We clean photovoltaic roofs and ground arrays, and our crews still walk the modules with poles and hoses.
We want a solar panel cleaning robot that one person drives by radio from the edge of the array.

1. We need 100 robots a year.
2. It brushes and rinses a strip at least 1.3 m wide in one pass, forwards or backwards, and leaves no unbrushed line.
3. For transport it is at most 1.75 m long and 1.65 m wide. It weighs at most 100 kg.
4. It presses on the glass with at most 10 kPa, averaged under the running gear of either side, with the hose pulling.
5. It travels at 35 m/min, climbs 20° with the hose and holds there without power. It crosses gaps of 200 mm.
6. Our hose takes a G1/2 quick coupling and brings water at 6 bar. It can leave in any direction, hangs on the robot with 2 kg and, this included, pulls with up to 100 N along the glass or down over a roof's edge. Use at most 8 l/min.
7. It runs on 48 V for 3 hours a charge, at a mean draw of 400 W. We supply the charger and the 868 MHz hand transmitter.
8. It works outdoors to IP65. Its structure stands −20 to 70 °C, as it is left in the sun.
9. Without tools, the crew sets how hard the bristles press, and lifts everything that brushes at least 75 mm clear of the glass.
10. The brushing gear comes off without tools, in pieces of at most 20 kg. The battery is changed without tools.
11. The driver sees the glass ahead through a camera whose view can be tilted.
12. A button on the robot, the transmitter, or a lost radio link stops all motion.
13. It has points for a crane sling and a safety rope.

## Design

**What the glass and the slope ask**

I size the drive at the full 100 kg. On 20° the weight pulls with 100 × 9.81 × sin 20° = 336 N. The hose adds 100 N, and I allow a tenth of the normal load, 92 N, for rolling. That makes 528 N.

The hose also loads one side. Pulling down 1.0 m out to the side, it brings one side to 490 + 100 × (1002 + 357) / 714 = 680 N. At 10 kPa that needs 680 cm² of contact. Two tyres would each need a patch of 340 cm², so wheels lose. A belt with 880 mm between wheel centres and 100 mm width offers 880 cm², which gives 7.7 kPa on the level and about 8 across the slope.

**Two brushes that cover each other's gaps**

A single roller carried at its ends would leave no gap. But its arms would stand some 310 mm outboard of the tracks, and only one direction of travel would brush ahead of the belts. I put a roller across each end and carry it on two arms near the tracks. Each arm then interrupts the bristles for 35 mm, even with the middle section's end tufts splayed outward.

The arms are therefore placed unevenly, and the front module is the rear one turned half round. Its gaps fall where the other brush is whole. One module design serves both ends, with another water inlet and two corner guards in front, and together they brush about 1.46 m.

Each roller is 180 mm across and has three sections on keyed 20 mm stub shafts. The middle core is aluminium, so it grows with the base pipe and keeps both stubs in line. A 180 W motor with a 12:1 head gives 6.2 N·m at 250 rpm, or 69 N at the bristle tips. Whether that suits dried dirt must be tested. The motor lies just below the base pipe and drives through a 15 mm HTD belt, which pulls with 6.2 / 0.0223 = 278 N. The belt runs in a case formed by the arm, a plastic frame and a thin cover.

**Turning a wheel without loading the gearhead**

A T10 pulley of 40 teeth moves the belt 400 mm a turn, so 100 rpm gives 40 m/min. Each track needs 528 × 0.0637 / 2 = 16.8 N·m. A 300 W motor with a 30:1 head gives 25.5 N·m rated, and the driver's current limit is set to keep the peak at 40.

A pulley straight on the 14 mm shaft would put belt pull on the gearhead. Instead the pulley runs on two 6906 bearings on hollow stubs. A hardened quill with 18-tooth splines floats between shaft and pulley, and its flanks carry about 10 MPa at the peak. The 1.5 N·m brake holds 45 N·m through the gearhead, against 436 × 0.0637 / 2 = 13.9 needed on the slope.

Four laminate rollers carry each lower run. A V-guide keeps the belt from walking off when the robot turns.

**Setting and lifting the brush by hand**

A lift motor would add a drive and a cable for something set once a roof. Each module turns with its 25 mm base pipe in two bushes, and ball-lock pins hold it. The pipe lies 290 mm behind the brush, so 2° moves the bristles 10 mm. At a pin radius of 80 mm, 2° is only 2.8 mm, too close for neighbouring 8 mm holes. I spread three holes as a vernier, which gives 0, 10 and 20 mm of press.

If all 18 kg hung at the brush axis on one pin, the nearest hole would see 177 × 290 / 64 = 800 N, or 16 MPa of shear. Plungers latch the service position at +20°.

Each module hangs on two hooks and two cam levers on the track plates. Its forks open downward, so it lifts straight off.

**Keeping the hose off the glass in front**

A fixed inlet would let the hose wrap round the robot and go under the belts. The hose is carried on an arm that turns freely about a fixed spindle, with water running through the arm. Its end is 972 mm from the axis, past the front hood's edge at about 870. Unloaded, its underside at 347 mm clears a raised hood, which reaches 326. The front hood's corner guards then reach 333, but they lie beyond the arm's coupling. A full pull downward bends its end by about 15 mm, so the clearance left under load is to be tested. Fed from above, the rear hood's flexible water tube would arch into the arm's way when the hood is raised. It therefore runs low past the hood's side into the threaded end of the spray pipe, and stays below the raised hood's top.

The pull and the bare tube's weight give 100 × 1.00 + 4 = 104 N·m. The bearings are 79.5 mm apart and see 1.3 kN each. The spindle sees 69 MPa at the lower one and about 90 in the thinner, cross-drilled part above it. The arm's threaded end has 2.5 mm of wall left and sees 70 MPa; 6061-T6 yields at about 240, and the spindle's 303 steel at about 200.

The camera mast stands on the fixed spindle, so the view does not follow the hose. The camera has its own radio and a 60 Wh battery, good for 10 hours at 6 W. No cable crosses the arm's circle.

**Frame and processes for a hundred a year**

Two 40 × 3 mm tubes join the tracks, and a 3 mm tray between them carries box and battery. At this volume moulds and castings don't pay back. Side plates, arms and ribs are laser-cut aluminium with holes finished in jigs, and the arms' pockets are milled. Hoods and tray are cut and folded. Shafts are turned, most of them from stainless bar. The four hood clips, with their pipe seats and screw wells, are printed in PA12. The front hood's two corner guards are milled from 12 mm acetal.

Acetal frames close the belt cases. From 20 to 70 °C the farthest screw hole moves about 1.5 mm more than the arm, so the far holes are 6.5 mm for M3 screws.

Motors, belts, bearings, brush rollers, nozzles, valve, enclosure, drivers and battery are bought.

**Power, water and stopping**

The pack holds 48 × 32 = 1536 Wh. That takes 13 × 7 = 91 cells of size 21700 with 18 Wh each, and its case of 260 × 165 × 140 mm has room for 2 × 5 × 10. Four drivers sit on a plate whose heat leaves through posts in the box's floor. The stop has two channels, each through the button and a receiver relay. One drops the contactor, brakes and valve, and the other drops the drivers' enables.

The long motor cables run in releasable clips, clear of the tracks and of the battery's way out. Water passes a strainer and a valve with a flow regulator, then goes by 10 mm tube to six nozzles a brush.

**Order of assembly and service**

Each track is built on its inner plate: wheels and belt together, then rollers, outer plate and motor. The tracks slide onto the cross tubes. Box, brush modules, posts and top plate follow, then battery, hose arm and camera. In service the pack lifts out over the left track once its strap and plug are undone and the hose arm is swung aside.

**Check against the brief**

1. Volume: the processes suit 100 a year. Not costed.
2. Strip: met, 1.46 m on a straight run, but only with both brushes working. The nozzles' 110° fans stand 253 mm apart and spread about 430 mm on the glass, so they rinse all of it.
3. Size: met, about 1.57 × 1.48 m with the hose arm turned to a front corner. Mass: the parts add up to an estimated 95 kg, which leaves only 5 for cables, tubes and the water in them. To be weighed.
4. Pressure: met, about 8 kPa as an average. Peaks under the rollers are to be tested.
5. Speed: met, 40 m/min. Climb: to be tested. The tread needs a friction of 436 / 922 = 0.47 on wet glass, and (436 + 2 × 69) / 922 = 0.62 while both brushes drag fully. At 100 kg two motors of 200 W would have only 1% of their rated torque in hand, before any drag from the brushes. Those of 300 W give 17 × 300 / 200 = 25.5 N·m at 40 m/min on the same 30:1 heads, and with both brushes' full drag the slope asks (528 + 2 × 69) × 0.0637 / 2 = 21.2. The heads' rating for lasting load must be checked. Holding: brake torque met, subject to the same grip. As a slide could end on someone below, the manual demands a taut safety rope from above that holds the robot on every slope. Gaps: met. The worst slope and hose pull leave about 240 mm, so half-metre gaps need a bridge.
6. Hose: coupling met, a G1/2 plug that turns all round with the arm. Arm and spindle stay below yield, but fatigue at the arm's thread and the spindle's cross hole isn't shown. It must be worked out, and the arm's end or the spindle made thicker if it falls short; the top plate close round the swivel is to be tested. The front hood's corners lie 1.14 m from the axis, beyond the arm and its coupling, so the hose would rub on the bare ends of sheet and pipes there. A guard with rounded edges therefore stands 5 to 9 mm proud of the hood at each of them. The front brush's water tube arches over the right one, and whether the hose catches it, or the arm's coupling does when the hood is raised, is to be tested. Water: twelve nozzles of 0.5 l/min make 6 l/min at their rated pressure. If that is the usual 3 bar, 6 bar drives 6 × √2 = 8.5 through them, over the 8 allowed. The valve's regulator must then hold the flow to 8, to be tested at 6 bar.
7. Run time: to be tested. 3 × 400 = 1200 Wh would empty a pack of 25 Ah, and both brushes at full load take 325 W at their shafts alone. The pack's 1536 Wh keep a fifth in reserve at the mean draw.
8. IP65: to be tested. Temperature: the belt frames have room to move, but the wheel and brush bearings' seats grip only to 50 °C and then rely on retaining compound, whose hold at 70 is to be tested; electronics and battery are to be tested. Common lithium cells end at 60 °C, while 70 is asked of the structure alone. The manual therefore has the crew take the pack out when the robot is left in the sun, and the camera's battery, which stays on, has cells rated for 70.
9. Brush setting: met, three heights. Lift: met, 89 mm under the skirt's strip brush, the lowest point.
10. Removal: met without tools for brushes and battery. A module is estimated at 18 kg, to be weighed.
11. Camera: tilt met, ±30° by hand. The driver needs a Wi-Fi screen, which is not part of the robot, and the view over the front hood is to be tested. A Wi-Fi tablet must therefore be added to the parts, as none is in the model yet.
12. Stop: provided in two channels, to be tested with the transmitter and firmware.
13. Lifting and rope: points provided, four eyes on the cross tubes' collars, and two snap links on the right track for the rope's bridle. Their strength is still open: two eyes may carry the whole lift, 490 N each before the sling's slant. Eye bolts with a rated load for slanting pull must be specified.

The check of the drive heads, the fatigue sums, the eyes' rating, the missing tablet and the open tests hold up the release of the model that follows, above all the tests of the wet grip and the stop.

design.py (build123d, millimetres) builds the pieces and their assembly, and ends with product, the parts list, where each made piece names the folder of its shop programs. Its other words: bodies: what moves as one, the first standing still; joins: how the copies of a body hold; joints: a tree, each at 0 in the pose drawn; stops: copies that meet at the end of a range; couples: gears, screws, belts and cables; rolls: how it runs on the floor; cables: drawn only; order: each copy with the way it comes from, and how far; show: about six seconds of the product at work; along: threaded on before the wire is fixed; yearly: how many are made in a year; spec: the ratings, loads, sizes and flows of such a product; drives: what moves each axis; tools: tool points with their payload. Part 1 of 5:

FILE: design.py
"""Tracked solar panel cleaning robot with two roller brushes, a hose swivel and a camera mast.

x runs along the brushes, -y is forward, z = 0 is the glass. The left track is the right one
turned half round, and the front brush module is the rear one turned half round,
but for its water inlet and its corner guards.
"""

from collections import defaultdict, namedtuple
from math import acos, asin, atan2, cos, degrees, dist, pi, radians, sin, tan

from build123d import *


# ---------------------------------------------------------------- fasteners and fits
# Screws in tapped metal, and the hose arm's nipples, get medium threadlocker
CLEAR = {3: 3.4, 4: 4.5, 5: 5.5, 6: 6.6, 8: 9, 10: 11}
G14, G38, G12, G34 = 13.16, 16.66, 20.96, 26.44  # pipe threads G1/4, G3/8, G1/2 and G3/4 to ISO 228
SMA = 6.35  # 1/4-36 UNS, of an RP-SMA antenna socket
PITCH = {3: 0.5, 4: 0.7, 5: 0.8, 6: 1, 8: 1.25, 10: 1.5, 12: 1.5, 25: 1.5, G14: 1.337, G38: 1.337, G12: 1.814, G34: 1.814, SMA: 0.706, 22: 1}
TAP_DRILL = {3: 2.5, 4: 3.3, 5: 4.2, 6: 5, 8: 6.8, 10: 8.5, 12: 10.5, 25: 23.5, G14: 11.8, G38: 15.25, G12: 19, G34: 24.5}
BEARINGS = {  # bore, inner ring, outside, width and grams; all are stainless and sealed on both sides
    "6000": (10, 15.1, 26, 8, 19), "6004": (20, 27, 42, 12, 69), "6005": (25, 32, 47, 12, 80), "6904": (20, 25.2, 37, 9, 37), "6906": (30, 35.2, 47, 9, 45),
}
SEAT, SLIP = 0.01, 0.02  # a k6 shaft stands this far over a bearing's bore; a ring whose load stands still on it has this play
HOUSING_FIT = 0.02  # an N7 seat in aluminium lies this far under a bearing's outside: it grips to 50 C, and retaining compound holds beyond
PRESS, HEAVY_PRESS, KEY_FIT = 0.04, 0.08, 0.02  # heavy: plastics, and hubs that carry torque
CLINCH_HOLE = 8.7  # for an M6 self-clinching nut
WASHER_M6 = (6.4, 12, 1.6)  # bore, outside and thickness to ISO 7089
Hole3 = namedtuple("Hole3", "at way d depth through", defaults=(False,))  # a tapped or drilled hole in any direction
UP, DOWN = (0, 0, 1), (0, 0, -1)

# ---------------------------------------------------------------- tracks (sketches lie in the y-z plane)
WHEEL_Y, AXLE_Z = 440, 75
TRACK_X, TRACK_GAP, PLATE_T, PLATE_H = 357, 104, 6, 116
INNER_X, OUTER_X = TRACK_X - TRACK_GAP / 2, TRACK_X + TRACK_GAP / 2  # the plates' faces toward the belt
BELT_W, BELT_PITCH, BELT_TOOTH = 100, 10, 2.5  # T10 belt
TREAD_DEPTH, TREAD_GROOVE, TREAD_PITCH, TREAD_ROWS = 4, 3, 10, 10  # the grip pattern as square lugs
PAD_PITCH, PAD_CUT = 30, (2, 8)  # cross cuts part the tread into pads: width and depth
GUIDE_W, GUIDE_H, GUIDE_ANGLE, GUIDE_PLAY = 13, 8, 38, 1  # K13 V-guide on the belt; it stands 5.5 in the rollers, and its flanks lead it back
PULLEY_TEETH, PULLEY_W, PULLEY_RIM, PULLEY_HUB, PULLEY_BORE = 40, 90, 110, 55, 43
PULLEY_R = PULLEY_TEETH * BELT_PITCH / (2 * pi) - 0.93  # T10: the tips lie 0.93 under the pitch line
PULLEY_WEB, WEB_HOLES, WEB_HOLE_D, WEB_PCD = 16, 9, 22, 80
PULLEY_PLAY = (TRACK_GAP - PULLEY_W) / 2
ROLLER_D, ROLLER_W, ROLLER_YS = 44, 96, (-270, -90, 90, 270)
ROLLER_Z = AXLE_Z - PULLEY_R + BELT_TOOTH + ROLLER_D / 2
POST_D, POST_SPIGOT = 16, (11, 4)  # the two posts at the eyes have spigots, which line the plates up
GUIDE_ROOM = (18, 3)  # width and depth of the gap in posts and baffles, under the guide of the upper run
HOOK_AT, EYE_AT, MIDDLE_AT = (340, 119), (197, 119), (0, 72)
RELEASE_AT = (405, 36)
HANDLE_AT, HANDLE_OUT = (212, 74), 50
LONG_WINDOW, END_WINDOW, ROUND_WINDOW = (14, 190, 48, 108), (306, 388, 34, 104), (245, 82, 32)
INNER_WINDOWS, IDLER_WINDOW = ((16, 72, 44, 112), (92, 238, 46, 104)), (326, 386, 46, 102)  # the end that carries the motor is left whole
AXLE_FLATS, AXLE_END, AXLE_SLOT, PULL_OUT = 12, 19, (408, 466), 6.5  # the idler comes back 19 to slacken the belt
BLOCK_Y, BLOCK, BLOCK_SCREWS = 478, (16, 30, 14), 9.5
GUARD_T, GUARD_SCREWS = 2, ((322, 110), (324, 28), (396, 68))  # clear guards behind the end windows keep fingers from the pulleys
BAFFLE_AT, BAFFLE_Z, BAFFLE_TAB, BAFFLE_PLAY = (312, 103.5), (91, 128), 14, 0.3  # it shuts the gap over the cross tube, as a roller does below it
GUARD_LINE = ((316, 22), (392, 22), (404, 68), (393, 109), (332, 109), (328, 116), (306, 116), (306, 91), (316, 88))
STUB_BORE, STUB_PILOT, STUB_FLOAT = 26, 3, 0.3
SLEEVE_OUTSIDE, DRIVE_HUB_NOSE, DRIVE_HUB_L, DRIVE_HUB_FLOOR, GREASE_HOLE = 25, (27, 6), 24, 3, 6
SPLINE_MODULE, SPLINE_TEETH, SPLINE_ANGLE, SPLINE_BORE = 1, 18, 20, 17  # involute splines
SPLINE_L, SPLINE_RELIEF = 18, (21, 3)  # the broach runs out in the relief, which then holds the grease
QUILL_BORE, QUILL_PLAY, QUILL_FLOAT = 9, 0.1, 0.5  # the play comes off the teeth's thickness

# ---------------------------------------------------------------- gearmotors: 62 mm planetary head, 14 mm shaft with a DIN 6885 key
HEAD_D, HEAD_L, MOTOR_D, PILOT_D, PILOT_L, HEAD_PCD, SHAFT_D = 62, 80, 72, 40, 3, 52, 14
DRIVE_MOTOR_L, BRUSH_MOTOR_L, BRAKE_L = 370, 325, 55
SHAFT_L, SHAFT_SHOULDER = 39, (17, 4)  # the catalogue shaft, from the mounting face
MOTOR_KEY = (23, 25)  # middle and length
FLANGE_D, FLANGE_T, FLANGE_FLAT, FLANGE_PCD, FLANGE_ANGLES = 98, 16, 32, 80, (35, 145, 270)
FLANGE_SCREW_L = 30  # right through the side plate's clinch nuts
FOIL_T, FOIL_SEAM, FOIL_START = 0.8, 1, 10

# ---------------------------------------------------------------- frame
TUBE_Y, TUBE_Z, TUBE_D, TUBE_WALL = 285, 81, 40, 3
INSERT_COLLAR, INSERT_L = 6, 24
COLLAR_D, COLLAR_L, COLLAR_SCREWS, COLLAR_BOSS = 54, 32, 26, (22, 40)  # the lifting eye seats on the boss: its width and top
EYE_D, EYE_OFF = 36, 21  # the eye stands so far off the side plate that it turns all round
SADDLE, SADDLE_WALL, SADDLE_L, SADDLE_BOLTS = 45, 2, 330, 110
SADDLE_SLEEVE = (12, 2.5, SADDLE - SADDLE_WALL - TUBE_WALL + 0.5)  # it stands proud, and the bolt clamps the tube's lower wall under it
FLOOR_Z = TUBE_Z - TUBE_D / 2 - SADDLE_WALL
SLEEVE_Z = TUBE_Z - TUBE_D / 2 + TUBE_WALL
TRAY_T, TRAY_X, TRAY_Y, TRAY_LIP = 3, 262, 245, 24
BOX, BOX_Y, BOX_SEAM, BOX_WALL, BOX_CHAMFER = (390, 274, 215), -101, 169, 6, 11
LID_SCREWS, PANEL_HOLE, PANEL_KEY = (180, 122), 22.3, (3.2, 24.1)  # switch holes to IEC 60947-5-1; the key notch's width, and the size over it
HEAT_POSTS, HEAT_SPIGOT, HEAT_FLANGE, HEAT_STUD = (114, 96), 30, 44, 14  # they lead the drivers' heat through the box's floor into the tray
BOX_FLOOR, FLOOR_SEAL_T, FLOOR_SEAL_SQUEEZE = 4, 2, 0.4
LEFT_SOCKETS, RIGHT_SOCKETS, SOCKET_Z = (-18, -72, -124, -180), (-30, -110), 176
PLUG_TURNS = (-90, None, None, 0, 0, 180)  # the way each plug's cable leaves; the two spare sockets are capped
STOP_AT, SWITCH_AT, VENT_AT, GLAND_AT, VALVE_GLAND_AT = (-180, 196), (142, 152), (-110, 150), (138, 196), (-10, 125)
BATTERY, BATTERY_X, BATTERY_Y = (260, 165, 140), -20, 140
GRIP, GRIP_D, BATTERY_PORT = (110, 36, 16), 12, (52, 80)  # the handle's span, reach and depth under the top; the socket's place
BATTERY_SWING, BATTERY_TILT, BATTERY_DRAW = (108, 600), 18, 130  # its way out: tipped by the handle about this x and z, and drawn over the left track
BATTERY_STOP, BATTERY_STOP_XS = (20, 12), (-128, 122)
STRAP_T, STRAP_W, STRAP_SLOT = 1.5, 25, (5, 30)  # webbing
VALVE_AT, VALVE_SCREWS = (205, 160), 22
BRUSH_CABLE, DRIVE_CABLE, CABLE_CLIP = 12, 9, (12, 1.5, 2)  # the two long motor cables; a clip's width, wall and tab
TRAY_CLIPS = ((BRUSH_CABLE, (-235, 198)), (BRUSH_CABLE, (-235, 72)), (DRIVE_CABLE, (238, 190)))  # cable and screw
POST_CLIP_AT = (70, 136)  # two clips behind the rear post hold both cables
SPREADER, SPREADER_Z = (330, 220, 4), 12
BOARD, BOARD_AT, STANDOFF_L = (120, 80, 1.6), (0, -62), 12
BOARD_HOLES = [(s * 55, t * 35) for s in (-1, 1) for t in (-1, 1)] + [(0, -22), (0, 22)]
TERMINAL_XS, TERMINAL_Y = [17 * (k - 2.5) for k in range(6)], -34  # supply, mirror contact, coil, valve and two brakes
SIGNAL_XS, SIGNAL_Y = [20 * (k - 2) for k in range(5)], 33  # two drivers, receiver, two drivers
SENSE_AT, STOP_LOOPS = (-55, 18), ((53, -14), (55, 14))  # plugs for the pack's voltage, the stop button and the receiver's relays
UNITS = {  # in the box: places, size, span of the two screws
    "Motor driver": ([(x, y) for y in (-48, 48) for x in (-114, 114)], (78, 84, 32), 88),
    "Contactor": ([(-36, 76)], (42, 50, 62), 52),
    "Fuse block": ([(36, 76)], (42, 56, 36), 52),
    "Converter": ([(-36, 12)], (44, 52, 24), 54),
    "Receiver": ([(36, 12)], (44, 48, 20), 54),
}

# ---------------------------------------------------------------- top plate, swivel and camera
DECK_Z, DECK_T, DECK_BEND_Y, DECK_SLOPE, DECK_R = 290, 6, 60, 8, 18
DECK_HOLE = 6  # coarse clearance for M5: the laser cuts nothing narrower than the plate is thick
DECK_SINK = (14, 3.2)  # counterbores at both ends
DECK_HALF, DECK_FRONT, DECK_REAR, DECK_END = 122, -292, 274, 90
CROSS_Y, CROSS_HALF = -62, 113
POST_Y, POST_T, POST_FOOT, POST_HEAD, POST_SCREWS, POST_BOLTS = 255, 10, 110, 32, 17, 95
MIDDLE_POST_Y = 48  # a second front post, between box and battery, takes the hose arm's moment
FRONT_RAIL, REAR_RAIL, RAIL = ((108, -189), (80, -277)), ((108, 82), (80, 245)), (10, 12)
STRAINER_SCREWS = (32, 62)
SWIVEL_Y, SWIVEL_Z, HUB_D, HUB_H, PORT_Z, PORT_FLAT = 97, 305, 65, 90, 57, 28
SEAL_LAND, SEAL_CORD, SEAL_ZS, SEAL_GROOVE = 22, 2.5, (PORT_Z - 17, PORT_Z + 17), (26.2, 3.3)  # O-rings 22 x 2.5
WEDGE_D, WEDGE_H, HUB_SKIRT = 56, 5, (57.5, 8)  # the hub's skirt covers the spindle's flange: its bore and depth
SPINDLE_D, SPINDLE_FOOT, SPINDLE_PILOT, WATER_BORE = 20, 32, 4, 9
SPINDLE_SCREWS, SPINDLE_PCD, SPINDLE_HOLE = 4, 42, 7.5  # M6 from below, upright through the sloping plate
ARM_ANGLE, ARM_D, ARM_WALL, ARM_L = 159, 30, 4, 920
NIPPLE_COLLAR, NIPPLE_SPIGOT, ROOT_THREAD, TIP_THREAD = (32, 12), 40, (G34, 14), (G12, 12)
ARM_THREAD = (25, 17)  # M25x1.5 at both ends: the hose's pull asks 70 MPa of the wall round it
ARM_SEAL, ARM_SEAL_BORE, ARM_SEAL_GROOVE, ARM_SEAL_IN = (19, 2), 22.4, (19.2, 2.7), 34  # an O-ring keeps the water from each thread
FOOT_H, FOOT_FLOOR, MAST_D, MAST_WALL = 36, 10, 25, 2
TILT_Z, TILT_RANGE, TONGUE_W, TONGUE_TOP, MAST_HEAD_L = 572, 30, 18, 12, 40
FORK, WASHER_D, WASHER_T = (30, 40, 40), 18, 1.6  # the cheeks are thin enough to close 0.2 of play
TILT_KNOB = (40, 35)  # diameter and stud
FORK_DROP = 13
SHELF_Z, SHELF_T, SHELF_LIP = TILT_Z - FORK_DROP + FORK[2], 2, 24
SHIELD_W, SHIELD_T, ROOF_Z = 200, 2, 725
SHIELD_SIDE = ((-28, 0), (35, 200), (152, 125), (222, 0))  # y, and depth under the roof
SHELF_SCREWS, SHELF_SCREW_Z, CHEEK_X, CHEEK_SCREWS = (92, 118), 585, 86, (-10, 204)
CASE_X, CASE_Y, CASE, CASE_SCREWS = -51, 92, (84, 180, 112), 60  # of the camera's battery
CAMERA_X, CAMERA_Y, ANTENNAS, ANTENNA_Y, CAMERA_SCREWS = 54, 32, (24, 84), 98, (20, 62)

# ---------------------------------------------------------------- brush module (u outward and w up from the brush axis)
BRUSH_Y, BRUSH_Z, BRUSH_D, CORE_D, CORE_BORE = 678, 90, 180, 60, 46
TUFTS, TUFT_RING, TUFT_TWIST = 28, 16, 5  # each tuft is one solid
MOTOR_AT = (-300, 96)  # 315 between centres, for a belt of 770
BELT_ANGLE = degrees(atan2(MOTOR_AT[1], MOTOR_AT[0]))  # from the brush to the motor
BELT_TAKE_UP = 5  # the motor slides in its flange's slots to tension the belt
PIVOT = (MOTOR_AT[0] + 10, MOTOR_AT[1] + 52)
MOTOR_ARM_X, IDLE_ARM_X = -254, 449  # the inboard faces
ARM_T, FRAME_T, COVER_T, DISC_R, ARM_HUB_R, NOSE_AT = 15, 10, 1.5, 72, 42, (-14, 76)
BELT_CASE_T = ARM_T + FRAME_T + COVER_T  # the motor arm, a black frame and the cover make the belt's case
SEAT_U, SEAT_W, CLIP_SCREWS = -80, 86, (-70, -24)
POCKET_R, POCKET_DEPTH, HTD_TEETH, HTD_PITCH, HTD_W = 26.5, 12, 28, 5, 15  # HTD 5M; it pulls with 280 N at the rated torque
HTD_FLANGE_D, HTD_FLANGE_T, HTD_FACE, HTD_HUB_D = 48, 1, 17, 28  # the brush pulley's flanges guide the belt, as the centres are under 8 diameters
V_RING = (36, 6)  # it turns with the brush pulley's hub and seals on the cover
HTD_R = HTD_TEETH * HTD_PITCH / (2 * pi) - 0.57
COVER_SCREWS = ((-360, 110), (-240, 138), (-215, 9), (-120, 104), (-110, -12), (-45, 66), (14, -31), (33, 10))
STRIP_FROM, STRIP_L, STRIP_T, STRIP_SCREWS = 12, 190, 2, 80
HOUSING_D, HOUSING_T, HOUSING_PCD, HOUSING_ANGLES, BEARING_PILOT = 80, 13, 66, (80, 180, 280), 1.5  # angles from the belt
STUB_D, STUB_IN, STUB_COLLAR, ROLLER_START, ROLLER_HUB = 20, 96, 16, BELT_CASE_T + V_RING[1], 100  # from the arm's inboard face
STUB_KEYS, ROLLER_PEG = ((-55, 40), (14, 14), (70, 40)), 112  # middle and length; the screw whose head holds an outer roller
PIPE_D, PIPE_WALL, PIPE_ENDS = 25, 2.5, (-318, 488)
CLAMP, CLAMP_SCREWS, PINCH_U = (54, 36, 20), ((-20, 8), (-20, -9)), 19.5
ADAPTER_T, ADAPTER_R, BUSH_D = 10, 70, 30
HOOK_NECK, HOOK_CONE, HOOK_MOUTH = 12, 4, 22  # cone and mouth lead the adapter in
CAM_WASHER, CAM_SEAT, CAM_STROKE = 18, 0.6, 1.2  # the closed quick release lies in a seat, and the open one stands clear of it
LEG_R, FORK_MOUTH, HEEL_AT = 15, 12, (425, 133)  # the adapter's leg passes 5 clear of the wheel's stub, and ends in a fork
ADAPTER_XS = (-INNER_X + PLATE_T, OUTER_X + PLATE_T)
INDEX_T, INDEX_GAP = 5, 3.5
LIFT_RANGE, WORK_STEP = (-4, 20), 2  # degrees: the bristles skim, or press 10 or 20 mm; the top is the service position
PIN_D, PIN_PULL = 8, 10  # the height pin is pushed into one of three holes, which form a vernier
PIN_PLACES = ((80, -28), (80, -41), (64, -33))  # radius and angle about the base pipe: in each the pin's ring hangs clear of the tread
LATCH_R, LATCH_ANGLE, LATCH_THREAD, LATCH_STROKE = 70, -100, 12, 8  # a plunger latches the service position
STOP_R, STOP_ANGLE = 60, -62  # end stop of the lift
STUDS = ((MOTOR_AT[0] + 38, MOTOR_AT[1] - 53), (MOTOR_AT[0] - 47, MOTOR_AT[1] - 39))
SLEEVE_D, SLEEVE_L, SLEEVE_FLOOR = 20, 28, 17
HOOD_T, HOOD_R, HOOD_TOP, HOOD_FLAT, HOOD_BACK, HOOD_SKIRT = 1.5, 2, 126, (-52, 28), -114, -30
HOOD_BENDS, HOOD_FRONT, HOOD_LIP = (50, 40, 30, 45), 72, 12  # skirt, back, front and lip
HOOD_LONG, HOOD_SHORT, HOOD_PLAY, HOOD_HOLE = 448, 253, 0.2, 3.2
MOTOR_SLIT, IDLE_SLIT = BELT_CASE_T + 3.5, ARM_T + 2
FINGER_D, FINGER_IN, FINGER_DOWN = 27, 23, 50
RIB_T, RIB_R, RIB_BOLT = 6, 95, (-8, 110)
CORNER_T, CORNER_EDGE, CORNER_SINK = 12, 4, (10.5, 3.2)  # guards at the front hood's corners, which the hose can reach: thickness, round edge and screw seat
HOOD_TUBE_AT, SPRAY_AT, HOOD_TUBE_D, HOOD_TUBE_WALL, SPRAY_WALL = (-46, 105), (74, 81), 20, 1.5, 2.5
NOZZLES, NOZZLE_FIRST, NOZZLE_PITCH, NOZZLE_ANGLE = 6, -646, 253, 30
SKIRT_SCREW_W, SKIRT_SCREW_IN, LIP_SCREW_IN = -20, 40, 45


# ================================================================ modelling helpers
def polar(r, angle, about=(0, 0)):
    return (about[0] + r * cos(radians(angle)), about[1] + r * sin(radians(angle)))


def both(point):
    return [(-point[0], point[1]), point]


def corners(half):
    return [(sx * half[0], sy * half[1]) for sx in (-1, 1) for sy in (-1, 1)]


def seated(size, tight=HOUSING_FIT):
    """A bearing's bore, inner ring, seat and width."""
    bore, ring, outside, width, _ = BEARINGS[size]
    return bore, ring, outside - tight, width


def aim(at, way, across=None):
    """A place whose z points along way."""
    return Location(Plane(origin=at, z_dir=way, x_dir=across))


def side(x, at=(0, 0), way=1):
    """A place in an upright plane across the brushes: its y is up, its z is the robot's +x or -x."""
    return aim((x, *at), (way, 0, 0), (0, way, 0))


def stepped(*steps, start=0, edge=0.5):
    """Half section of (diameter, length) steps along z. edge chamfers both ends; a negative one flares them, for a bore."""
    points, z = [], start
    for d, length in steps:
        points += [(d / 2, z), (d / 2, z + length)]
        z += length
    (r0, z0), (r1, z1) = points[0], points[-1]
    if edge:
        points = [(r0 - edge, z0), (r0, z0 + abs(edge)), *points[1:-1], (r1, z1 - abs(edge)), (r1 - edge, z1)]
    return section_of([(0, z0), *points, (0, z1)])


def section_of(points):
    """A half section through (r, z) points."""
    return Face(Wire.make_polygon([(r, 0, z) for r, z in points]))


def hull(*circles):
    """The outline round (centre, radius) circles, listed anticlockwise."""
    ways = [degrees(atan2(b[1] - a[1], b[0] - a[0]) - acos((ra - rb) / dist(a, b))) for (a, ra), (b, rb) in zip(circles, circles[1:] + circles[:1])]
    edges = []
    for k, (centre, r) in enumerate(circles):
        following, r_next = circles[(k + 1) % len(circles)]
        sweep = (ways[k] - ways[k - 1]) % 360
        edges.append(Edge.make_three_point_arc(*(polar(r, ways[k - 1] + sweep * f, centre) for f in (0, 0.5, 1))))
        edges.append(Edge.make_line(polar(r, ways[k], centre), polar(r_next, ways[k], following)))
    return Face(Wire(edges))


def rounded(points, r):
    """A polygon with round corners."""
    with BuildSketch(mode=Mode.PRIVATE) as outline:
        Polygon(*points, align=None)
        fillet(outline.vertices(), r)
    face = outline.face()
    return face if face.normal_at().Z > 0 else -face


def arc_slot(centre, r, first, last, width):
    with BuildSketch(mode=Mode.PRIVATE) as slot:
        SlotArc(Edge.make_three_point_arc(*(polar(r, a, centre) for a in (first, (first + last) / 2, last))), width)
    face = slot.face()
    return face if face.normal_at().Z > 0 else -face


def punch(d, points):
    with Locations(*points):
        Circle(d / 2, mode=Mode.SUBTRACT)


def window(x0, x1, y0, y1, r):
    with Locations(((x0 + x1) / 2, (y0 + y1) / 2)):
        RectangleRounded(abs(x1 - x0), abs(y1 - y0), r, mode=Mode.SUBTRACT)


def block(x0, x1, y0, y1, z0, z1, r=0, mode=Mode.ADD):
    """A box between limits, with its upright edges rounded by r."""
    with BuildSketch(Plane.XY.offset(z0), mode=Mode.PRIVATE) as plan:
        with Locations(((x0 + x1) / 2, (y0 + y1) / 2)):
            RectangleRounded(x1 - x0, y1 - y0, r) if r else Rectangle(x1 - x0, y1 - y0)
    extrude(plan.sketch, z1 - z0, mode=mode)


def rod(at, way, d, length, mode=Mode.ADD):
    add(Solid.make_cylinder(d / 2, length, Plane(origin=at, z_dir=way)), mode=mode)


def drill(holes):
    for h in holes:
        rod(h.at, h.way, h.d, h.depth, Mode.SUBTRACT)


def core_depth(hole):
    """A blind thread is drilled three pitches deeper than it is tapped."""
    return hole.depth + 3 * PITCH[hole.d]


def tap(holes):
    for h in holes:
        r, core, deep = h.d / 2, TAP_DRILL[h.d] / 2, core_depth(h)
        shape = [(r, h.depth), (0, h.depth)] if h.through else [(r, h.depth), (core, h.depth), (core, deep), (0, deep + core / tan(radians(70)))]
        add(aim(h.at, h.way) * Solid.revolve(section_of([(0, 0), (r, 0), *shape]), 360, Axis.Z), mode=Mode.SUBTRACT)


def tube(d, wall, length):
    with BuildSketch(mode=Mode.PRIVATE) as ring:
        Circle(d / 2)
        Circle(d / 2 - wall, mode=Mode.SUBTRACT)
    extrude(ring.sketch, length)


def recess(r0, r1, z0, z1):
    """A groove all round the z axis."""
    revolve(section_of([(r0, z0), (r1, z0), (r1, z1), (r0, z1)]), Axis.Z, mode=Mode.SUBTRACT)


def hexagon(flats, z0, z1, mode=Mode.ADD):
    with BuildSketch(Plane.XY.offset(z0), mode=Mode.PRIVATE) as plan:
        RegularPolygon(flats / 2, 6, major_radius=False)
    extrude(plan.sketch, z1 - z0, mode=mode)


def keyseat(shaft_d, width, depth, middle, length):
    """A closed keyseat on the +x side of a shaft along z."""
    with BuildSketch(Plane.YZ.offset(shaft_d / 2 - depth), mode=Mode.PRIVATE) as seat:
        with Locations((0, middle)):
            SlotOverall(length, width - KEY_FIT, rotation=90)
    extrude(seat.sketch, width, mode=Mode.SUBTRACT)


def keyed_bore(d, width, reach, z0, z1):
    rod((0, 0, z0), UP, d, z1 - z0, Mode.SUBTRACT)
    block(0, reach, -width / 2, width / 2, z0, z1, mode=Mode.SUBTRACT)


# Sheet metal: the flat lies on z = 0, and all its bends run along x.
Bend = namedtuple("Bend", "y angle r")  # y: middle of the bend allowance; a positive angle folds up


def k_factor(r, t):
    return 0.38 if r <= t else 0.43 if r <= 3 * t else 0.5


def allowance(angle, r, t):
    return radians(abs(angle)) * (r + k_factor(r, t) * t)


def deduction(angle, r, t):
    return 2 * (r + t) * tan(radians(abs(angle)) / 2) - allowance(angle, r, t)


def folded(flat, t, bends):
    """The solids of a flat that is bent on both sides of y = 0."""
    def strip(y0, y1):
        return (flat & Face.make_rect(4000, abs(y1 - y0), Plane((0, (y0 + y1) / 2, 0)))).faces()

    ahead, behind = sorted(b for b in bends if b.y > 0), sorted((b for b in bends if b.y < 0), reverse=True)
    start = lambda rest, way: rest[0].y - way * allowance(rest[0].angle, rest[0].r, t) / 2 if rest else way * 2000
    solids = [Solid.extrude(f, (0, 0, t)) for f in strip(start(behind, -1), start(ahead, 1))]
    for way, row in ((1, ahead), (-1, behind)):
        place = Location()
        for k, b in enumerate(row):
            y0, zone = start(row[k:], way), way * allowance(b.angle, b.r, t)
            centre = Pos(0, y0, t + b.r if b.angle > 0 else -b.r)
            for span in (f.bounding_box() for f in strip(y0, y0 + zone)):
                edge = Face(Wire.make_polygon([(span.min.X, y0, 0), (span.max.X, y0, 0), (span.max.X, y0, t), (span.min.X, y0, t)]))
                solids.append(place * Solid.revolve(edge, abs(b.angle), Axis(centre.position, (way * b.angle, 0, 0))))
            place = place * centre * Rot(way * b.angle, 0, 0) * centre.inverse() * Pos(0, -zone, 0)
            solids += [place * Solid.extrude(f, (0, 0, t)) for f in strip(y0 + zone, start(row[k + 1:], way))]
    return solids


# ================================================================ tracks
TRACK_POSTS, LOCATING_POSTS = [*both(HOOK_AT), MIDDLE_AT], both(EYE_AT)
DRIVE_AT, TUBE_AT = (WHEEL_Y, AXLE_Z), (TUBE_Y, TUBE_Z)
ROLLERS_AT = [(y, ROLLER_Z) for y in ROLLER_YS]
BLOCK_HOLES = [(-BLOCK_Y, AXLE_Z + s * BLOCK_SCREWS) for s in (-1, 1)]
COLLAR_HOLES = [(y + s * COLLAR_SCREWS, z) for y, z in both(TUBE_AT) for s in (-1, 1)]
DRIVE_SCREWS = [polar(FLANGE_PCD / 2, a, DRIVE_AT) for a in FLANGE_ANGLES]
OUTER_NUTS, INNER_NUTS = [RELEASE_AT], [both(RELEASE_AT)[0], *DRIVE_SCREWS]
GUARD_TAPS = [Hole3((*p, 0), UP, 3, PLATE_T, True) for at in GUARD_SCREWS for p in both(at)]
WHEEL_BORE, _, WHEEL_SEAT, WHEEL_BEARING = seated("6005")  # in the idler
DRIVE_BORE, DRIVE_RING, _, DRIVE_BEARING = seated("6906")  # in the drive wheel, on the floors of the same seats
DRIVE_INSET = PULLEY_PLAY + WHEEL_BEARING - DRIVE_BEARING  # from the plate


def side_plate_outline():
    """What the inner and the outer plate share. The drive wheel is at +x."""
    with BuildSketch(mode=Mode.PRIVATE) as outline:
        with Locations((0, AXLE_Z)):
            SlotOverall(2 * WHEEL_Y + PLATE_H, PLATE_H)
        window(-AXLE_SLOT[1], -AXLE_SLOT[0], AXLE_Z - AXLE_FLATS / 2 - 0.2, AXLE_Z + AXLE_FLATS / 2 + 0.2, 3)
        punch(DRIVE_BORE, [DRIVE_AT])
        punch(CLEAR[8], TRACK_POSTS)
        punch(POST_SPIGOT[0], LOCATING_POSTS)
        punch(CLEAR[6], ROLLERS_AT)
        punch(CLEAR[5], BLOCK_HOLES)
    return outline.sketch


def make_outer_plate():
    with BuildPart() as plate:
        with BuildSketch():
            add(side_plate_outline())
            for s in (-1, 1):
                for (y0, y1, z0, z1), r in ((LONG_WINDOW, 14), (END_WINDOW, 18)):
                    window(s * y0, s * y1, z0, z1, r)
            punch(ROUND_WINDOW[2], both(ROUND_WINDOW[:2]))
            punch(CLEAR[10], both(TUBE_AT))
            punch(CLEAR[8], both(HANDLE_AT))
            punch(CLINCH_HOLE, OUTER_NUTS)
        extrude(amount=PLATE_T)
        tap(GUARD_TAPS)
    return plate.part


def make_inner_plate():
    with BuildPart() as plate:
        with BuildSketch():
            add(side_plate_outline())
            for s in (-1, 1):
                for y0, y1, z0, z1 in INNER_WINDOWS:
                    window(s * y0, s * y1, z0, z1, 16)
            window(-IDLER_WINDOW[0], -IDLER_WINDOW[1], *IDLER_WINDOW[2:], 16)
            punch(TUBE_D + 0.4, both(TUBE_AT))
            punch(CLEAR[5], COLLAR_HOLES)
            punch(CLINCH_HOLE, INNER_NUTS)
        extrude(amount=PLATE_T)
        tap(GUARD_TAPS)
    return plate.part


def make_nip_guard():
    with BuildPart() as guard:
        with BuildSketch():
            add(rounded(GUARD_LINE, 3))
            punch(CLEAR[3], GUARD_SCREWS)
            with Locations(BAFFLE_AT):
                SlotCenterToCenter(BAFFLE_TAB, GUARD_T + BAFFLE_PLAY, rotation=90, mode=Mode.SUBTRACT)
        extrude(amount=GUARD_T)
    return guard.part


def make_baffle():
    """It stands across the track, with a tab in each nip guard."""
    width = TRACK_GAP - 2 * GUARD_T - BAFFLE_PLAY
    with BuildPart() as baffle:
        with BuildSketch():
            with Locations((0, sum(BAFFLE_Z) / 2)):
                RectangleRounded(width, BAFFLE_Z[1] - BAFFLE_Z[0], 3)
            with Locations((0, BAFFLE_AT[1])):
                RectangleRounded(width + 2 * GUARD_T, BAFFLE_TAB, 0.5)
            window(-GUIDE_ROOM[0] / 2, GUIDE_ROOM[0] / 2, BAFFLE_Z[1] - GUIDE_ROOM[1], BAFFLE_Z[1] + GUIDE_ROOM[1], 2)
        extrude(amount=GUARD_T)
    return baffle.part


def end_taps(d, depth, length):
    return [Hole3((0, 0, 0), UP, d, depth), Hole3((0, 0, length), DOWN, d, depth)]


def vee(r, middle, width, depth, angle):
    """The (r, z) corners of a V-groove round the z axis, whose mouth lies at radius r."""
    floor = width - 2 * depth * tan(radians(angle / 2))
    return [(r, middle - width / 2), (r - depth, middle - floor / 2), (r - depth, middle + floor / 2), (r, middle + width / 2)]


def guide_groove(r, middle, tooth=0):
    """For the belt's guide, with play all round; tooth: how far the belt's root stands off a wheel that runs on the teeth."""
    return vee(r, middle, GUIDE_W + GUIDE_PLAY - 2 * tooth * tan(radians(GUIDE_ANGLE / 2)), GUIDE_H + GUIDE_PLAY - tooth, GUIDE_ANGLE)


def groove(points):
    (r, z0), *_, (_, z1) = points
    revolve(section_of([(r + 1, z0), *points, (r + 1, z1)]), Axis.Z, mode=Mode.SUBTRACT)


TRACK_POST_TAPS = end_taps(8, 17, TRACK_GAP)
POST_GROOVE = vee(POST_D / 2, TRACK_GAP / 2, *GUIDE_ROOM, 90)


def make_track_post():
    with BuildPart() as post:
        revolve(stepped((POST_D, TRACK_GAP)), Axis.Z)
        groove(POST_GROOVE)
        tap(TRACK_POST_TAPS)
    return post.part


LOCATING_POST_TAPS = [h._replace(at=(0, 0, h.at[2] - POST_SPIGOT[1])) for h in end_taps(8, 21, TRACK_GAP + 2 * POST_SPIGOT[1])]


def make_locating_post():
    spigot = (POST_SPIGOT[0] - SLIP, POST_SPIGOT[1])
    with BuildPart() as post:
        revolve(stepped(spigot, (POST_D, TRACK_GAP), spigot, start=-POST_SPIGOT[1]), Axis.Z)
        groove(POST_GROOVE)
        tap(LOCATING_POST_TAPS)
    return post.part


PULLEY_GAP = ((0, 7.1), (2, 5.1), (4.5, 3.3))  # T10, deep form: depths under the tips, and the gap's width there
PULLEY_GROOVE = guide_groove(PULLEY_R, PULLEY_W / 2)
PULLEY_POCKET = (PULLEY_W - PULLEY_WEB) / 2
PULLEY_HOLES = [Hole3((*polar(WEB_PCD / 2, k * 360 / WEB_HOLES), PULLEY_W - PULLEY_POCKET), DOWN, WEB_HOLE_D, PULLEY_WEB, True) for k in range(WEB_HOLES)]


def pulley_outline():
    gap = [(PULLEY_R - depth, s * width / 2) for s in (-1, 1) for depth, width in PULLEY_GAP[::-s]]
    return [polar(r, (k + 0.5) * 360 / PULLEY_TEETH + degrees(half / r)) for k in range(PULLEY_TEETH) for r, half in gap]


def make_track_pulley():
    with BuildPart() as pulley:
        with BuildSketch():
            Polygon(*pulley_outline(), align=None)
        extrude(amount=PULLEY_W)
        revolve(stepped((WHEEL_SEAT, WHEEL_BEARING), (PULLEY_BORE, PULLEY_W - 2 * WHEEL_BEARING), (WHEEL_SEAT, WHEEL_BEARING), edge=-0.5), Axis.Z, mode=Mode.SUBTRACT)
        groove(PULLEY_GROOVE)
        for z in (0, PULLEY_W - PULLEY_POCKET):
            recess(PULLEY_HUB / 2, PULLEY_RIM / 2, z, z + PULLEY_POCKET)
        drill(PULLEY_HOLES)
    return pulley.part


# The gearhead drives its wheel through a hardened quill that floats in greased splines, so neither loads the other's bearings.
# At the peak of 40 N m the flanks bear 10 MPa
MOTOR_KEYWAY = (5, SHAFT_D / 2 + 2.3)  # DIN 6885: width, and reach from the axis
SPLINE_D = SPLINE_MODULE * SPLINE_TEETH
QUILL_D, QUILL_ROOT, SOCKET_ROOT = (SPLINE_D + k * SPLINE_MODULE for k in (2, -2.5, 2.5))
SLEEVE_KEYED = SHAFT_L - SHAFT_SHOULDER[1]
DRIVE_SLEEVE = (SLEEVE_OUTSIDE, SLEEVE_KEYED + SPLINE_RELIEF[1] + SPLINE_L)
SLEEVE_TAP = [Hole3((-SLEEVE_OUTSIDE / 2, 0, MOTOR_KEY[0] - SHAFT_SHOULDER[1]), (1, 0, 0), 4, (SLEEVE_OUTSIDE - SHAFT_D) / 2 + 0.5, True)]
DRIVE_HUB_X = OUTER_X - PULLEY_PLAY - WHEEL_BEARING - 1 - DRIVE_HUB_L
QUILL_X = INNER_X - PLATE_T - FLANGE_T + SHAFT_L + QUILL_FLOAT
QUILL_L = DRIVE_HUB_X + DRIVE_HUB_L - DRIVE_HUB_FLOOR - QUILL_FLOAT - QUILL_X  # it floats between the shaft's end and the hub's floor


def spline_outline(root, tip, play=0):
    """The corners of the teeth between two diameters."""
    involute = lambda d: tan(a := acos(min(SPLINE_D * cos(radians(SPLINE_ANGLE)) / d, 1))) - a
    half = lambda d: degrees((pi * SPLINE_MODULE / 2 - play) / SPLINE_D + involute(SPLINE_D) - involute(d))
    flank = (root, *(SPLINE_D + k * SPLINE_MODULE for k in (-0.7, 0, 0.7, 1.4)), tip)
    return [polar(d / 2, (k + 0.5) * 360 / SPLINE_TEETH + s * half(d)) for k in range(SPLINE_TEETH) for s in (-1, 1) for d in flank[::-s]]


SPLINE_SOCKET = spline_outline(SPLINE_BORE - 0.2, SOCKET_ROOT)


def spline_socket(z0):
    with BuildSketch(Plane.XY.offset(z0), mode=Mode.PRIVATE) as plan:
        Polygon(*SPLINE_SOCKET, align=None)
    extrude(plan.sketch, SPLINE_L, mode=Mode.SUBTRACT)


def make_drive_sleeve():
    """z = 0 bears on the shoulder of the gearhead's shaft."""
    with BuildPart() as sleeve:
        revolve(stepped(DRIVE_SLEEVE), Axis.Z)
        revolve(stepped((SHAFT_D, SLEEVE_KEYED), SPLINE_RELIEF, (SPLINE_BORE, SPLINE_L), edge=-0.5), Axis.Z, mode=Mode.SUBTRACT)
        keyed_bore(SHAFT_D, *MOTOR_KEYWAY, 0, SLEEVE_KEYED)
        spline_socket(DRIVE_SLEEVE[1] - SPLINE_L)
        tap(SLEEVE_TAP)
    return sleeve.part


def make_drive_quill():
    with BuildPart() as quill:
        with BuildSketch():
            Polygon(*spline_outline(QUILL_ROOT, QUILL_D + 0.1, QUILL_PLAY), align=None)
        extrude(amount=QUILL_L)
        revolve(stepped((QUILL_D, QUILL_L), edge=2), Axis.Z, mode=Mode.INTERSECT)
        rod((0, 0, 0), UP, QUILL_BORE, QUILL_L, Mode.SUBTRACT)
    return quill.part


def make_drive_hub():
    """z = 0 is the mouth, which faces the gearhead. Behind the stub cap, a hole in its floor takes grease for both splines."""
    with BuildPart() as hub:
        revolve(stepped((DRIVE_HUB_NOSE[0], DRIVE_HUB_L)), Axis.Z)
        revolve(stepped((PULLEY_BORE + HEAVY_PRESS, DRIVE_HUB_L - DRIVE_HUB_NOSE[1]), start=DRIVE_HUB_NOSE[1], edge=1), Axis.Z)
        revolve(stepped((SPLINE_BORE, SPLINE_L), SPLINE_RELIEF, (GREASE_HOLE, DRIVE_HUB_FLOOR), edge=-0.5), Axis.Z, mode=Mode.SUBTRACT)
        spline_socket(0)
    return hub.part


def make_wheel_stub():
    """Hollow, so that the drive sleeve passes. z = 0 bears on the plate; the bearing slips on, and has end float."""
    spigot = PLATE_T + STUB_PILOT
    with BuildPart() as stub:
        revolve(stepped((DRIVE_BORE + PRESS, spigot), (DRIVE_RING - 1.2, DRIVE_INSET - STUB_FLOAT), (DRIVE_BORE - SLIP, DRIVE_BEARING + STUB_FLOAT), start=-spigot), Axis.Z)
        revolve(stepped((STUB_BORE, spigot + DRIVE_INSET + DRIVE_BEARING), start=-spigot, edge=-0.3), Axis.Z, mode=Mode.SUBTRACT)
    return stub.part


IDLER_SEAT_L, IDLER_SHOULDER = AXLE_END + PULLEY_PLAY + WHEEL_BEARING, 29
IDLER_PULLS = [Hole3((WHEEL_BORE / 2 + SEAT, 0, z), (-1, 0, 0), 6, WHEEL_BORE + 2 * SEAT, True) for z in (-PLATE_T - PULL_OUT, TRACK_GAP + PLATE_T + PULL_OUT)]


def make_idler_axle():
    seat = (WHEEL_BORE + SEAT, IDLER_SEAT_L)
    with BuildPart() as axle:
        revolve(stepped(seat, (IDLER_SHOULDER, PULLEY_W - 2 * WHEEL_BEARING), seat, start=-AXLE_END), Axis.Z)
        for z0 in (-AXLE_END, TRACK_GAP):
            for y0 in (AXLE_FLATS / 2, -AXLE_FLATS / 2 - 10):
                block(-15, 15, y0, y0 + 10, z0, z0 + AXLE_END, mode=Mode.SUBTRACT)
        tap(IDLER_PULLS)
    return axle.part


BLOCK_TAPS = [Hole3((0, s * BLOCK_SCREWS, BLOCK[2]), DOWN, 5, BLOCK[2], True) for s in (-1, 1)]
BLOCK_BORE = [Hole3((-BLOCK[0] / 2, 0, PULL_OUT), (1, 0, 0), CLEAR[6], BLOCK[0], True)]


def make_tension_block():
    with BuildPart() as piece:
        block(-BLOCK[0] / 2, BLOCK[0] / 2, -BLOCK[1] / 2, BLOCK[1] / 2, 0, BLOCK[2], 2)
        tap(BLOCK_TAPS)
        drill(BLOCK_BORE)
    return piece.part


ROLLER_BORE, _, ROLLER_SEAT, ROLLER_BEARING = seated("6000", HEAVY_PRESS)  # in laminate, which grows little more than steel
ROLLER_SEAT_L, ROLLER_SHOULDER, ROLLER_HOLE = (TRACK_GAP - ROLLER_W) / 2 + ROLLER_BEARING, 12, 22
ROLLER_AXLE_TAPS = end_taps(6, 13, TRACK_GAP)
ROLLER_GROOVE = guide_groove(ROLLER_D / 2, ROLLER_W / 2, BELT_TOOTH)


def make_roller():
    with BuildPart() as roller:
        revolve(stepped((ROLLER_D, ROLLER_W), edge=1), Axis.Z)
        groove(ROLLER_GROOVE)
        revolve(stepped((ROLLER_SEAT, ROLLER_BEARING), (ROLLER_HOLE, ROLLER_W - 2 * ROLLER_BEARING), (ROLLER_SEAT, ROLLER_BEARING), edge=-0.5), Axis.Z, mode=Mode.SUBTRACT)
    return roller.part


def make_roller_axle():
    seat = (ROLLER_BORE + SEAT, ROLLER_SEAT_L)
    with BuildPart() as axle:
        revolve(stepped(seat, (ROLLER_SHOULDER, TRACK_GAP - 2 * ROLLER_SEAT_L), seat, edge=0.3), Axis.Z)
        tap(ROLLER_AXLE_TAPS)
    return axle.part


SPACER_PLAY = 0.1


def bearing_spacer(bore, outside, gap):
    """It stands between a bearing's inner ring and the side plate."""
    with BuildPart() as spacer:
        revolve(stepped((outside, gap - SPACER_PLAY), edge=0.3), Axis.Z)
        revolve(stepped((bore + 0.2, gap - SPACER_PLAY), edge=0), Axis.Z, mode=Mode.SUBTRACT)
    return spacer.part


ROLLER_SPACER, IDLER_SPACER = (ROLLER_BORE, 14, (TRACK_GAP - ROLLER_W) / 2), (WHEEL_BORE, 30, PULLEY_PLAY)


def make_roller_spacer():
    return bearing_spacer(*ROLLER_SPACER)


def make_idler_spacer():
    return bearing_spacer(*IDLER_SPACER)


HEAD_SCREWS = [polar(HEAD_PCD / 2, 45 + 90 * k) for k in range(4)]
FLANGE_SCREWS = [polar(FLANGE_PCD / 2, a) for a in FLANGE_ANGLES]
SUNK_M5, FLANGE_SINK = (10, 5.5), 8.5  # counterbore for an M5 cap screw, and its depth in the flange


def flange_outline():
    with BuildSketch(mode=Mode.PRIVATE) as outline:
        Circle(FLANGE_D / 2)
        split(bisect_by=Plane.XZ.offset(-FLANGE_FLAT))
    return outline.sketch


def flange_slots():
    with BuildSketch(mode=Mode.PRIVATE) as slots:
        with Locations(*FLANGE_SCREWS):
            SlotCenterToCenter(BELT_TAKE_UP, CLEAR[6], rotation=BELT_ANGLE)
    return slots.sketch


FLANGE_BORES = [Hole3((0, 0, FLANGE_T), DOWN, DRIVE_BORE + 0.1, FLANGE_T, True), Hole3((0, 0, FLANGE_T), DOWN, PILOT_D + 0.05, PILOT_L + 0.5)]
FLANGE_HOLES = [Hole3((*p, FLANGE_T), DOWN, CLEAR[5], FLANGE_T, True) for p in HEAD_SCREWS]
FLANGE_SINKS = [Hole3((*p, 0), UP, SUNK_M5[0], FLANGE_SINK) for p in HEAD_SCREWS]


def make_motor_flange():
    """z = 0 lies on the plate or arm, the gearhead on the other face."""
    with BuildPart() as flange:
        extrude(flange_outline(), FLANGE_T, dir=UP)
        drill(FLANGE_BORES)
        chamfer(flange.edges().group_by(Axis.Z)[0] + flange.edges().group_by(Axis.Z)[-1], 0.5)
        drill(FLANGE_HOLES + FLANGE_SINKS)
        extrude(flange_slots(), FLANGE_T, dir=UP, mode=Mode.SUBTRACT)
    return flange.part


FOIL_R = MOTOR_D / 2 - 0.15  # the foils are curled a little tighter than what they grip
DRIVE_FOIL_L, BRUSH_FOIL_L = DRIVE_MOTOR_L - FOIL_START, BRUSH_MOTOR_L - FOIL_START


def drive_foil_flat():
    turn = 360 - degrees(2 * FOIL_SEAM / FOIL_R)
    width = allowance(turn, FOIL_R, FOIL_T)
    with BuildSketch(mode=Mode.PRIVATE) as flat:
        Rectangle(DRIVE_FOIL_L, width + FOIL_SEAM, align=(Align.MIN, Align.MIN))
    return flat.sketch, [Bend(FOIL_SEAM / 2 + width / 2, turn, FOIL_R)]


def make_drive_foil():
    flat, bends = drive_foil_flat()
    with BuildPart() as foil:
        add(folded(flat, FOIL_T, bends))
    return foil.part

# ================================================================ frame
CROSS_TUBE_L = 2 * (OUTER_X - INSERT_COLLAR)
CROSS_TUBE_SEATS, CROSS_TUBE_HOLES = ([Hole3((0, TUBE_D / 2, CROSS_TUBE_L / 2 + s * SADDLE_BOLTS), (0, -1, 0), *size) for s in (-1, 1)]
                                      for size in ((SADDLE_SLEEVE[0] + 0.2, TUBE_D - TUBE_WALL), (CLEAR[6], TUBE_D, True)))
SADDLE_HOLES = [Hole3((0, SADDLE / 2, SADDLE_L / 2 + s * SADDLE_BOLTS), (0, -1, 0), d, depth, True)
                for d, depth in ((CLEAR[6], SADDLE), (SADDLE_SLEEVE[0] + 0.2, 2 * SADDLE_WALL)) for s in (-1, 1)]
INSERT_TAP = [Hole3((0, 0, 0), UP, 10, INSERT_COLLAR + INSERT_L, True)]
COLLAR_BORE = Hole3((0, 0, COLLAR_L), DOWN, TUBE_D + 0.2, COLLAR_L, True)
COLLAR_TAPS = [Hole3((s * COLLAR_SCREWS, 0, COLLAR_L), DOWN, 5, 16) for s in (-1, 1)]
COLLAR_EDGE_TAPS = [Hole3((0, y, COLLAR_L - EYE_OFF), (0, way, 0), d, abs(y) - TUBE_D / 2 + 0.5, True) for y, way, d in ((COLLAR_BOSS[1], -1, 8), (-COLLAR_D / 2, 1, 6))]  # eye and set screw


def make_cross_tube():
    with BuildPart() as piece:
        tube(TUBE_D, TUBE_WALL, CROSS_TUBE_L)
        drill(CROSS_TUBE_SEATS + CROSS_TUBE_HOLES)
    return piece.part


def make_tube_insert():
    with BuildPart() as insert:
        revolve(stepped((TUBE_D - 0.2, INSERT_COLLAR), (TUBE_D - 2 * TUBE_WALL - 0.25, INSERT_L)), Axis.Z)
        tap(INSERT_TAP)
    return insert.part


def collar_outline():
    width, top = COLLAR_BOSS
    with BuildSketch(mode=Mode.PRIVATE) as outline:
        add(hull(((-COLLAR_SCREWS, 0), 6), ((0, 0), COLLAR_D / 2)))
        add(hull(((COLLAR_SCREWS, 0), 6), ((0, 0), COLLAR_D / 2)))
        add(rounded([(-COLLAR_D / 2 + 3, 0), (COLLAR_D / 2 - 3, 0), (width / 2, top), (-width / 2, top)], 1.5))
        fillet([v for v in outline.vertices() if 15 < v.Y < top - 5], 10)
    return outline.sketch


def make_tube_collar():
    """Its face at z = COLLAR_L lies on the inner plate."""
    with BuildPart() as collar:
        extrude(collar_outline(), COLLAR_L, dir=UP)
        revolve(stepped((COLLAR_BORE.d, COLLAR_L), edge=-0.5), Axis.Z, mode=Mode.SUBTRACT)
        tap(COLLAR_TAPS + COLLAR_EDGE_TAPS)
    return collar.part


def make_saddle():
    with BuildPart() as saddle:
        with BuildSketch():
            RectangleRounded(SADDLE, SADDLE, SADDLE_WALL + 0.5)
            RectangleRounded(SADDLE - 2 * SADDLE_WALL, SADDLE - 2 * SADDLE_WALL, 0.5, mode=Mode.SUBTRACT)
        extrude(amount=SADDLE_L)
        drill(SADDLE_HOLES)
    return saddle.part


def make_saddle_sleeve():
    with BuildPart() as sleeve:
        tube(*SADDLE_SLEEVE)
    return sleeve.part


HEAT_STUDS = [(x, BOX_Y + y) for x, y in corners(HEAT_POSTS)]
STOP_SET_BACK = BATTERY_STOP[0] / 2 - 1.8  # from the pack's lid, which overhangs its body
BATTERY_STOPS = [*((x, BATTERY_Y + s * (BATTERY[1] / 2 + STOP_SET_BACK)) for x in BATTERY_STOP_XS for s in (-1, 1)),
                 *((BATTERY_X + BATTERY[0] / 2 + STOP_SET_BACK, BATTERY_Y + s * 50) for s in (-1, 1))]
STRAP_XS = [BATTERY_X + s * (BATTERY[0] + STRAP_SLOT[0]) / 2 for s in (-1, 1)]
LEVEL_POST_YS = (-POST_Y, MIDDLE_POST_Y)
POST_HOLES = [p for y in (*LEVEL_POST_YS, POST_Y) for p in both((POST_BOLTS, y))]
VALVE_HOLES = [(VALVE_AT[0], VALVE_AT[1] + s * VALVE_SCREWS) for s in (-1, 1)]


def tray_flat():
    """Drawn with the robot's y along x, so the robot's x is -y here."""
    turned = lambda points: [(y, -x) for x, y in points]
    r = TRAY_T + 1
    cut = deduction(90, r, TRAY_T)
    edge, end = TRAY_X + TRAY_LIP - cut, TUBE_Y + SADDLE / 2
    quarter = [(end, SADDLE_L / 2), (TRAY_Y + 17, SADDLE_L / 2 + 15), (TRAY_Y, TRAY_X - 25), (TRAY_Y, edge)]
    half = quarter + [(-a, b) for a, b in reversed(quarter)]
    with BuildSketch(mode=Mode.PRIVATE) as flat:
        add(rounded(half + [(-a, -b) for a, b in half], 5))
        for s in (-1, 1):
            window(-215, 10, s * 12, s * 72, 25)  # under the box
            window(75, 205, s * 12 - BATTERY_X, s * 105 - BATTERY_X, 25)  # under the battery
            window(-160, 50, s * 205, s * 238, 16)
        window(95, 200, 172, 235, 22)
        with Locations(*turned((x, BATTERY_Y) for x in STRAP_XS)):
            SlotOverall(STRAP_SLOT[1] + STRAP_SLOT[0], STRAP_SLOT[0], mode=Mode.SUBTRACT)
        punch(CLEAR[6], turned([*corners((SADDLE_BOLTS, TUBE_Y)), *POST_HOLES, *BATTERY_STOPS]))
        punch(CLEAR[8], turned(HEAT_STUDS))
        punch(CLEAR[5], turned(VALVE_HOLES))
        punch(CLEAR[4], turned(at for _, at in TRAY_CLIPS))
    return flat.sketch, [Bend(s * (TRAY_X - cut / 2), -90, r) for s in (-1, 1)]


def make_tray():
    flat, bends = tray_flat()
    with BuildPart() as tray:
        add(folded(flat, TRAY_T, bends))
    return tray.part


def make_battery_stop():
    with BuildPart() as stop:
        revolve(stepped(BATTERY_STOP, edge=1), Axis.Z)
        drill([Hole3((0, 0, 0), UP, CLEAR[6], BATTERY_STOP[1])])
    return stop.part


HEAT_SPIGOT_L, HEAT_RELIEF = BOX_FLOOR + FLOOR_SEAL_T - FLOOR_SEAL_SQUEEZE, (6.2, 2.5)
HEAT_POST_TAP = [Hole3((0, 0, SPREADER_Z), DOWN, 5, 7.5)]


def make_heat_post():
    """z = 0 bears on the tray, and the flange squeezes a seal on the box's floor. Both end faces get thermal paste."""
    with BuildPart() as post:
        revolve(stepped((8, HEAT_STUD - HEAT_RELIEF[1]), HEAT_RELIEF, (HEAT_SPIGOT, HEAT_SPIGOT_L), (HEAT_FLANGE, SPREADER_Z - HEAT_SPIGOT_L), start=-HEAT_STUD, edge=0.8), Axis.Z)
        tap(HEAT_POST_TAP)
    return post.part


UNIT_SCREWS = [(x + s * span / 2, y) for places, _, span in UNITS.values() for x, y in places for s in (-1, 1)]
SPREADER_TAPS = [Hole3((*p, SPREADER[2]), DOWN, 4, SPREADER[2], True) for p in UNIT_SCREWS]
STANDOFFS_AT = [(BOARD_AT[0] + x, BOARD_AT[1] + y) for x, y in BOARD_HOLES]
STANDOFF_HOLES = [Hole3((*p, SPREADER[2]), DOWN, 4.2, SPREADER[2], True) for p in STANDOFFS_AT]


def make_heat_spreader():
    with BuildPart() as spreader:
        with BuildSketch():
            RectangleRounded(*SPREADER[:2], 12)
            punch(CLEAR[5], corners(HEAT_POSTS))
            for s in (-1, 1):
                window(s * 9, s * 46, BOARD_AT[1] - 34, BOARD_AT[1] + 34, 8)  # under the board
        extrude(amount=SPREADER[2])
        tap(SPREADER_TAPS)
        drill(STANDOFF_HOLES)
    return spreader.part


def make_controller_board():
    with BuildPart() as board:
        with BuildSketch():
            Rectangle(*BOARD[:2])
            punch(3.2, BOARD_HOLES)
        extrude(amount=BOARD[2])
    return board.part


# ================================================================ top plate
DECK_STRETCH = allowance(DECK_SLOPE, DECK_R, DECK_T) - 2 * DECK_R * tan(radians(DECK_SLOPE / 2))
SLOPE = Pos(0, DECK_BEND_Y, DECK_Z) * Rot(-DECK_SLOPE, 0, 0) * Pos(0, -DECK_BEND_Y - DECK_STRETCH, 0)  # takes the flat's rear part to its place


def deck_under(y):
    return DECK_Z - max(y - DECK_BEND_Y, 0) * tan(radians(DECK_SLOPE))


def along_slope(y):
    """Where a point of the underside lies in the flat."""
    return DECK_BEND_Y + DECK_STRETCH + (y - DECK_BEND_Y) / cos(radians(DECK_SLOPE))


REAR_POST_SCREW_Y = POST_Y + 1
SPINDLE_BOLTS = [polar(SPINDLE_PCD / 2, (k + 0.5) * 360 / SPINDLE_SCREWS) for k in range(SPINDLE_SCREWS)]


def deck_flat():
    half = [(DECK_END, DECK_FRONT), (DECK_HALF, DECK_FRONT + 48), (DECK_HALF, CROSS_Y - CROSS_HALF), (22, CROSS_Y),
            (DECK_HALF, CROSS_Y + CROSS_HALF - 6), (DECK_HALF, DECK_BEND_Y + 25), (DECK_END, DECK_REAR)]
    with BuildSketch(mode=Mode.PRIVATE) as flat:
        add(rounded(half + [(-x, y) for x, y in reversed(half)], 14))
        for s in (-1, 1):
            add(rounded([(0, CROSS_Y + s * 23), (-72, CROSS_Y + s * 102), (72, CROSS_Y + s * 102)], 4), mode=Mode.SUBTRACT)
        punch(DECK_HOLE, [p for end in (*FRONT_RAIL, *REAR_RAIL, *((POST_SCREWS, y) for y in (*LEVEL_POST_YS, along_slope(REAR_POST_SCREW_Y)))) for p in both(end)])
        middle = along_slope(SWIVEL_Y) - DECK_T / 2 * tan(radians(DECK_SLOPE))
        punch(SPINDLE_D + 1.5, [(0, middle)])
        punch(SPINDLE_HOLE, [(x, middle + y / cos(radians(DECK_SLOPE))) for x, y in SPINDLE_BOLTS])
    return flat.sketch, [Bend(DECK_BEND_Y + DECK_STRETCH / 2, -DECK_SLOPE, DECK_R)]


REAR_POST_SCREWS = [SLOPE * Pos(*p, DECK_T) for p in both((POST_SCREWS, along_slope(REAR_POST_SCREW_Y)))]
FRONT_POST_SCREWS = [Pos(*p, DECK_Z + DECK_T) for p in both((POST_SCREWS, -POST_Y))]
FRONT_SINKS, REAR_SINKS = ([Hole3(tuple((Pos(0, 0, -DECK_Z) * at).position), tuple(-Plane(at).z_dir), *DECK_SINK) for at in end] for end in (FRONT_POST_SCREWS, REAR_POST_SCREWS))


def make_top_plate():
    flat, bends = deck_flat()
    with BuildPart() as plate:
        add(folded(flat, DECK_T, bends))
        drill(FRONT_SINKS + REAR_SINKS)
    return plate.part


FRONT_POST_H, REAR_POST_H = DECK_Z - FLOOR_Z, deck_under(POST_Y) - FLOOR_Z
POST_FEET = [Hole3((s * POST_BOLTS, 0, POST_T / 2), (0, 1, 0), 6, 16) for s in (-1, 1)]
FRONT_POST_TAPS = POST_FEET + [Hole3((s * POST_SCREWS, FRONT_POST_H, POST_T / 2), (0, -1, 0), 5, 12) for s in (-1, 1)]
REAR_POST_TOP = Plane(origin=(0, REAR_POST_H, POST_T / 2), x_dir=(1, 0, 0), z_dir=(0, cos(radians(DECK_SLOPE)), -sin(radians(DECK_SLOPE))))
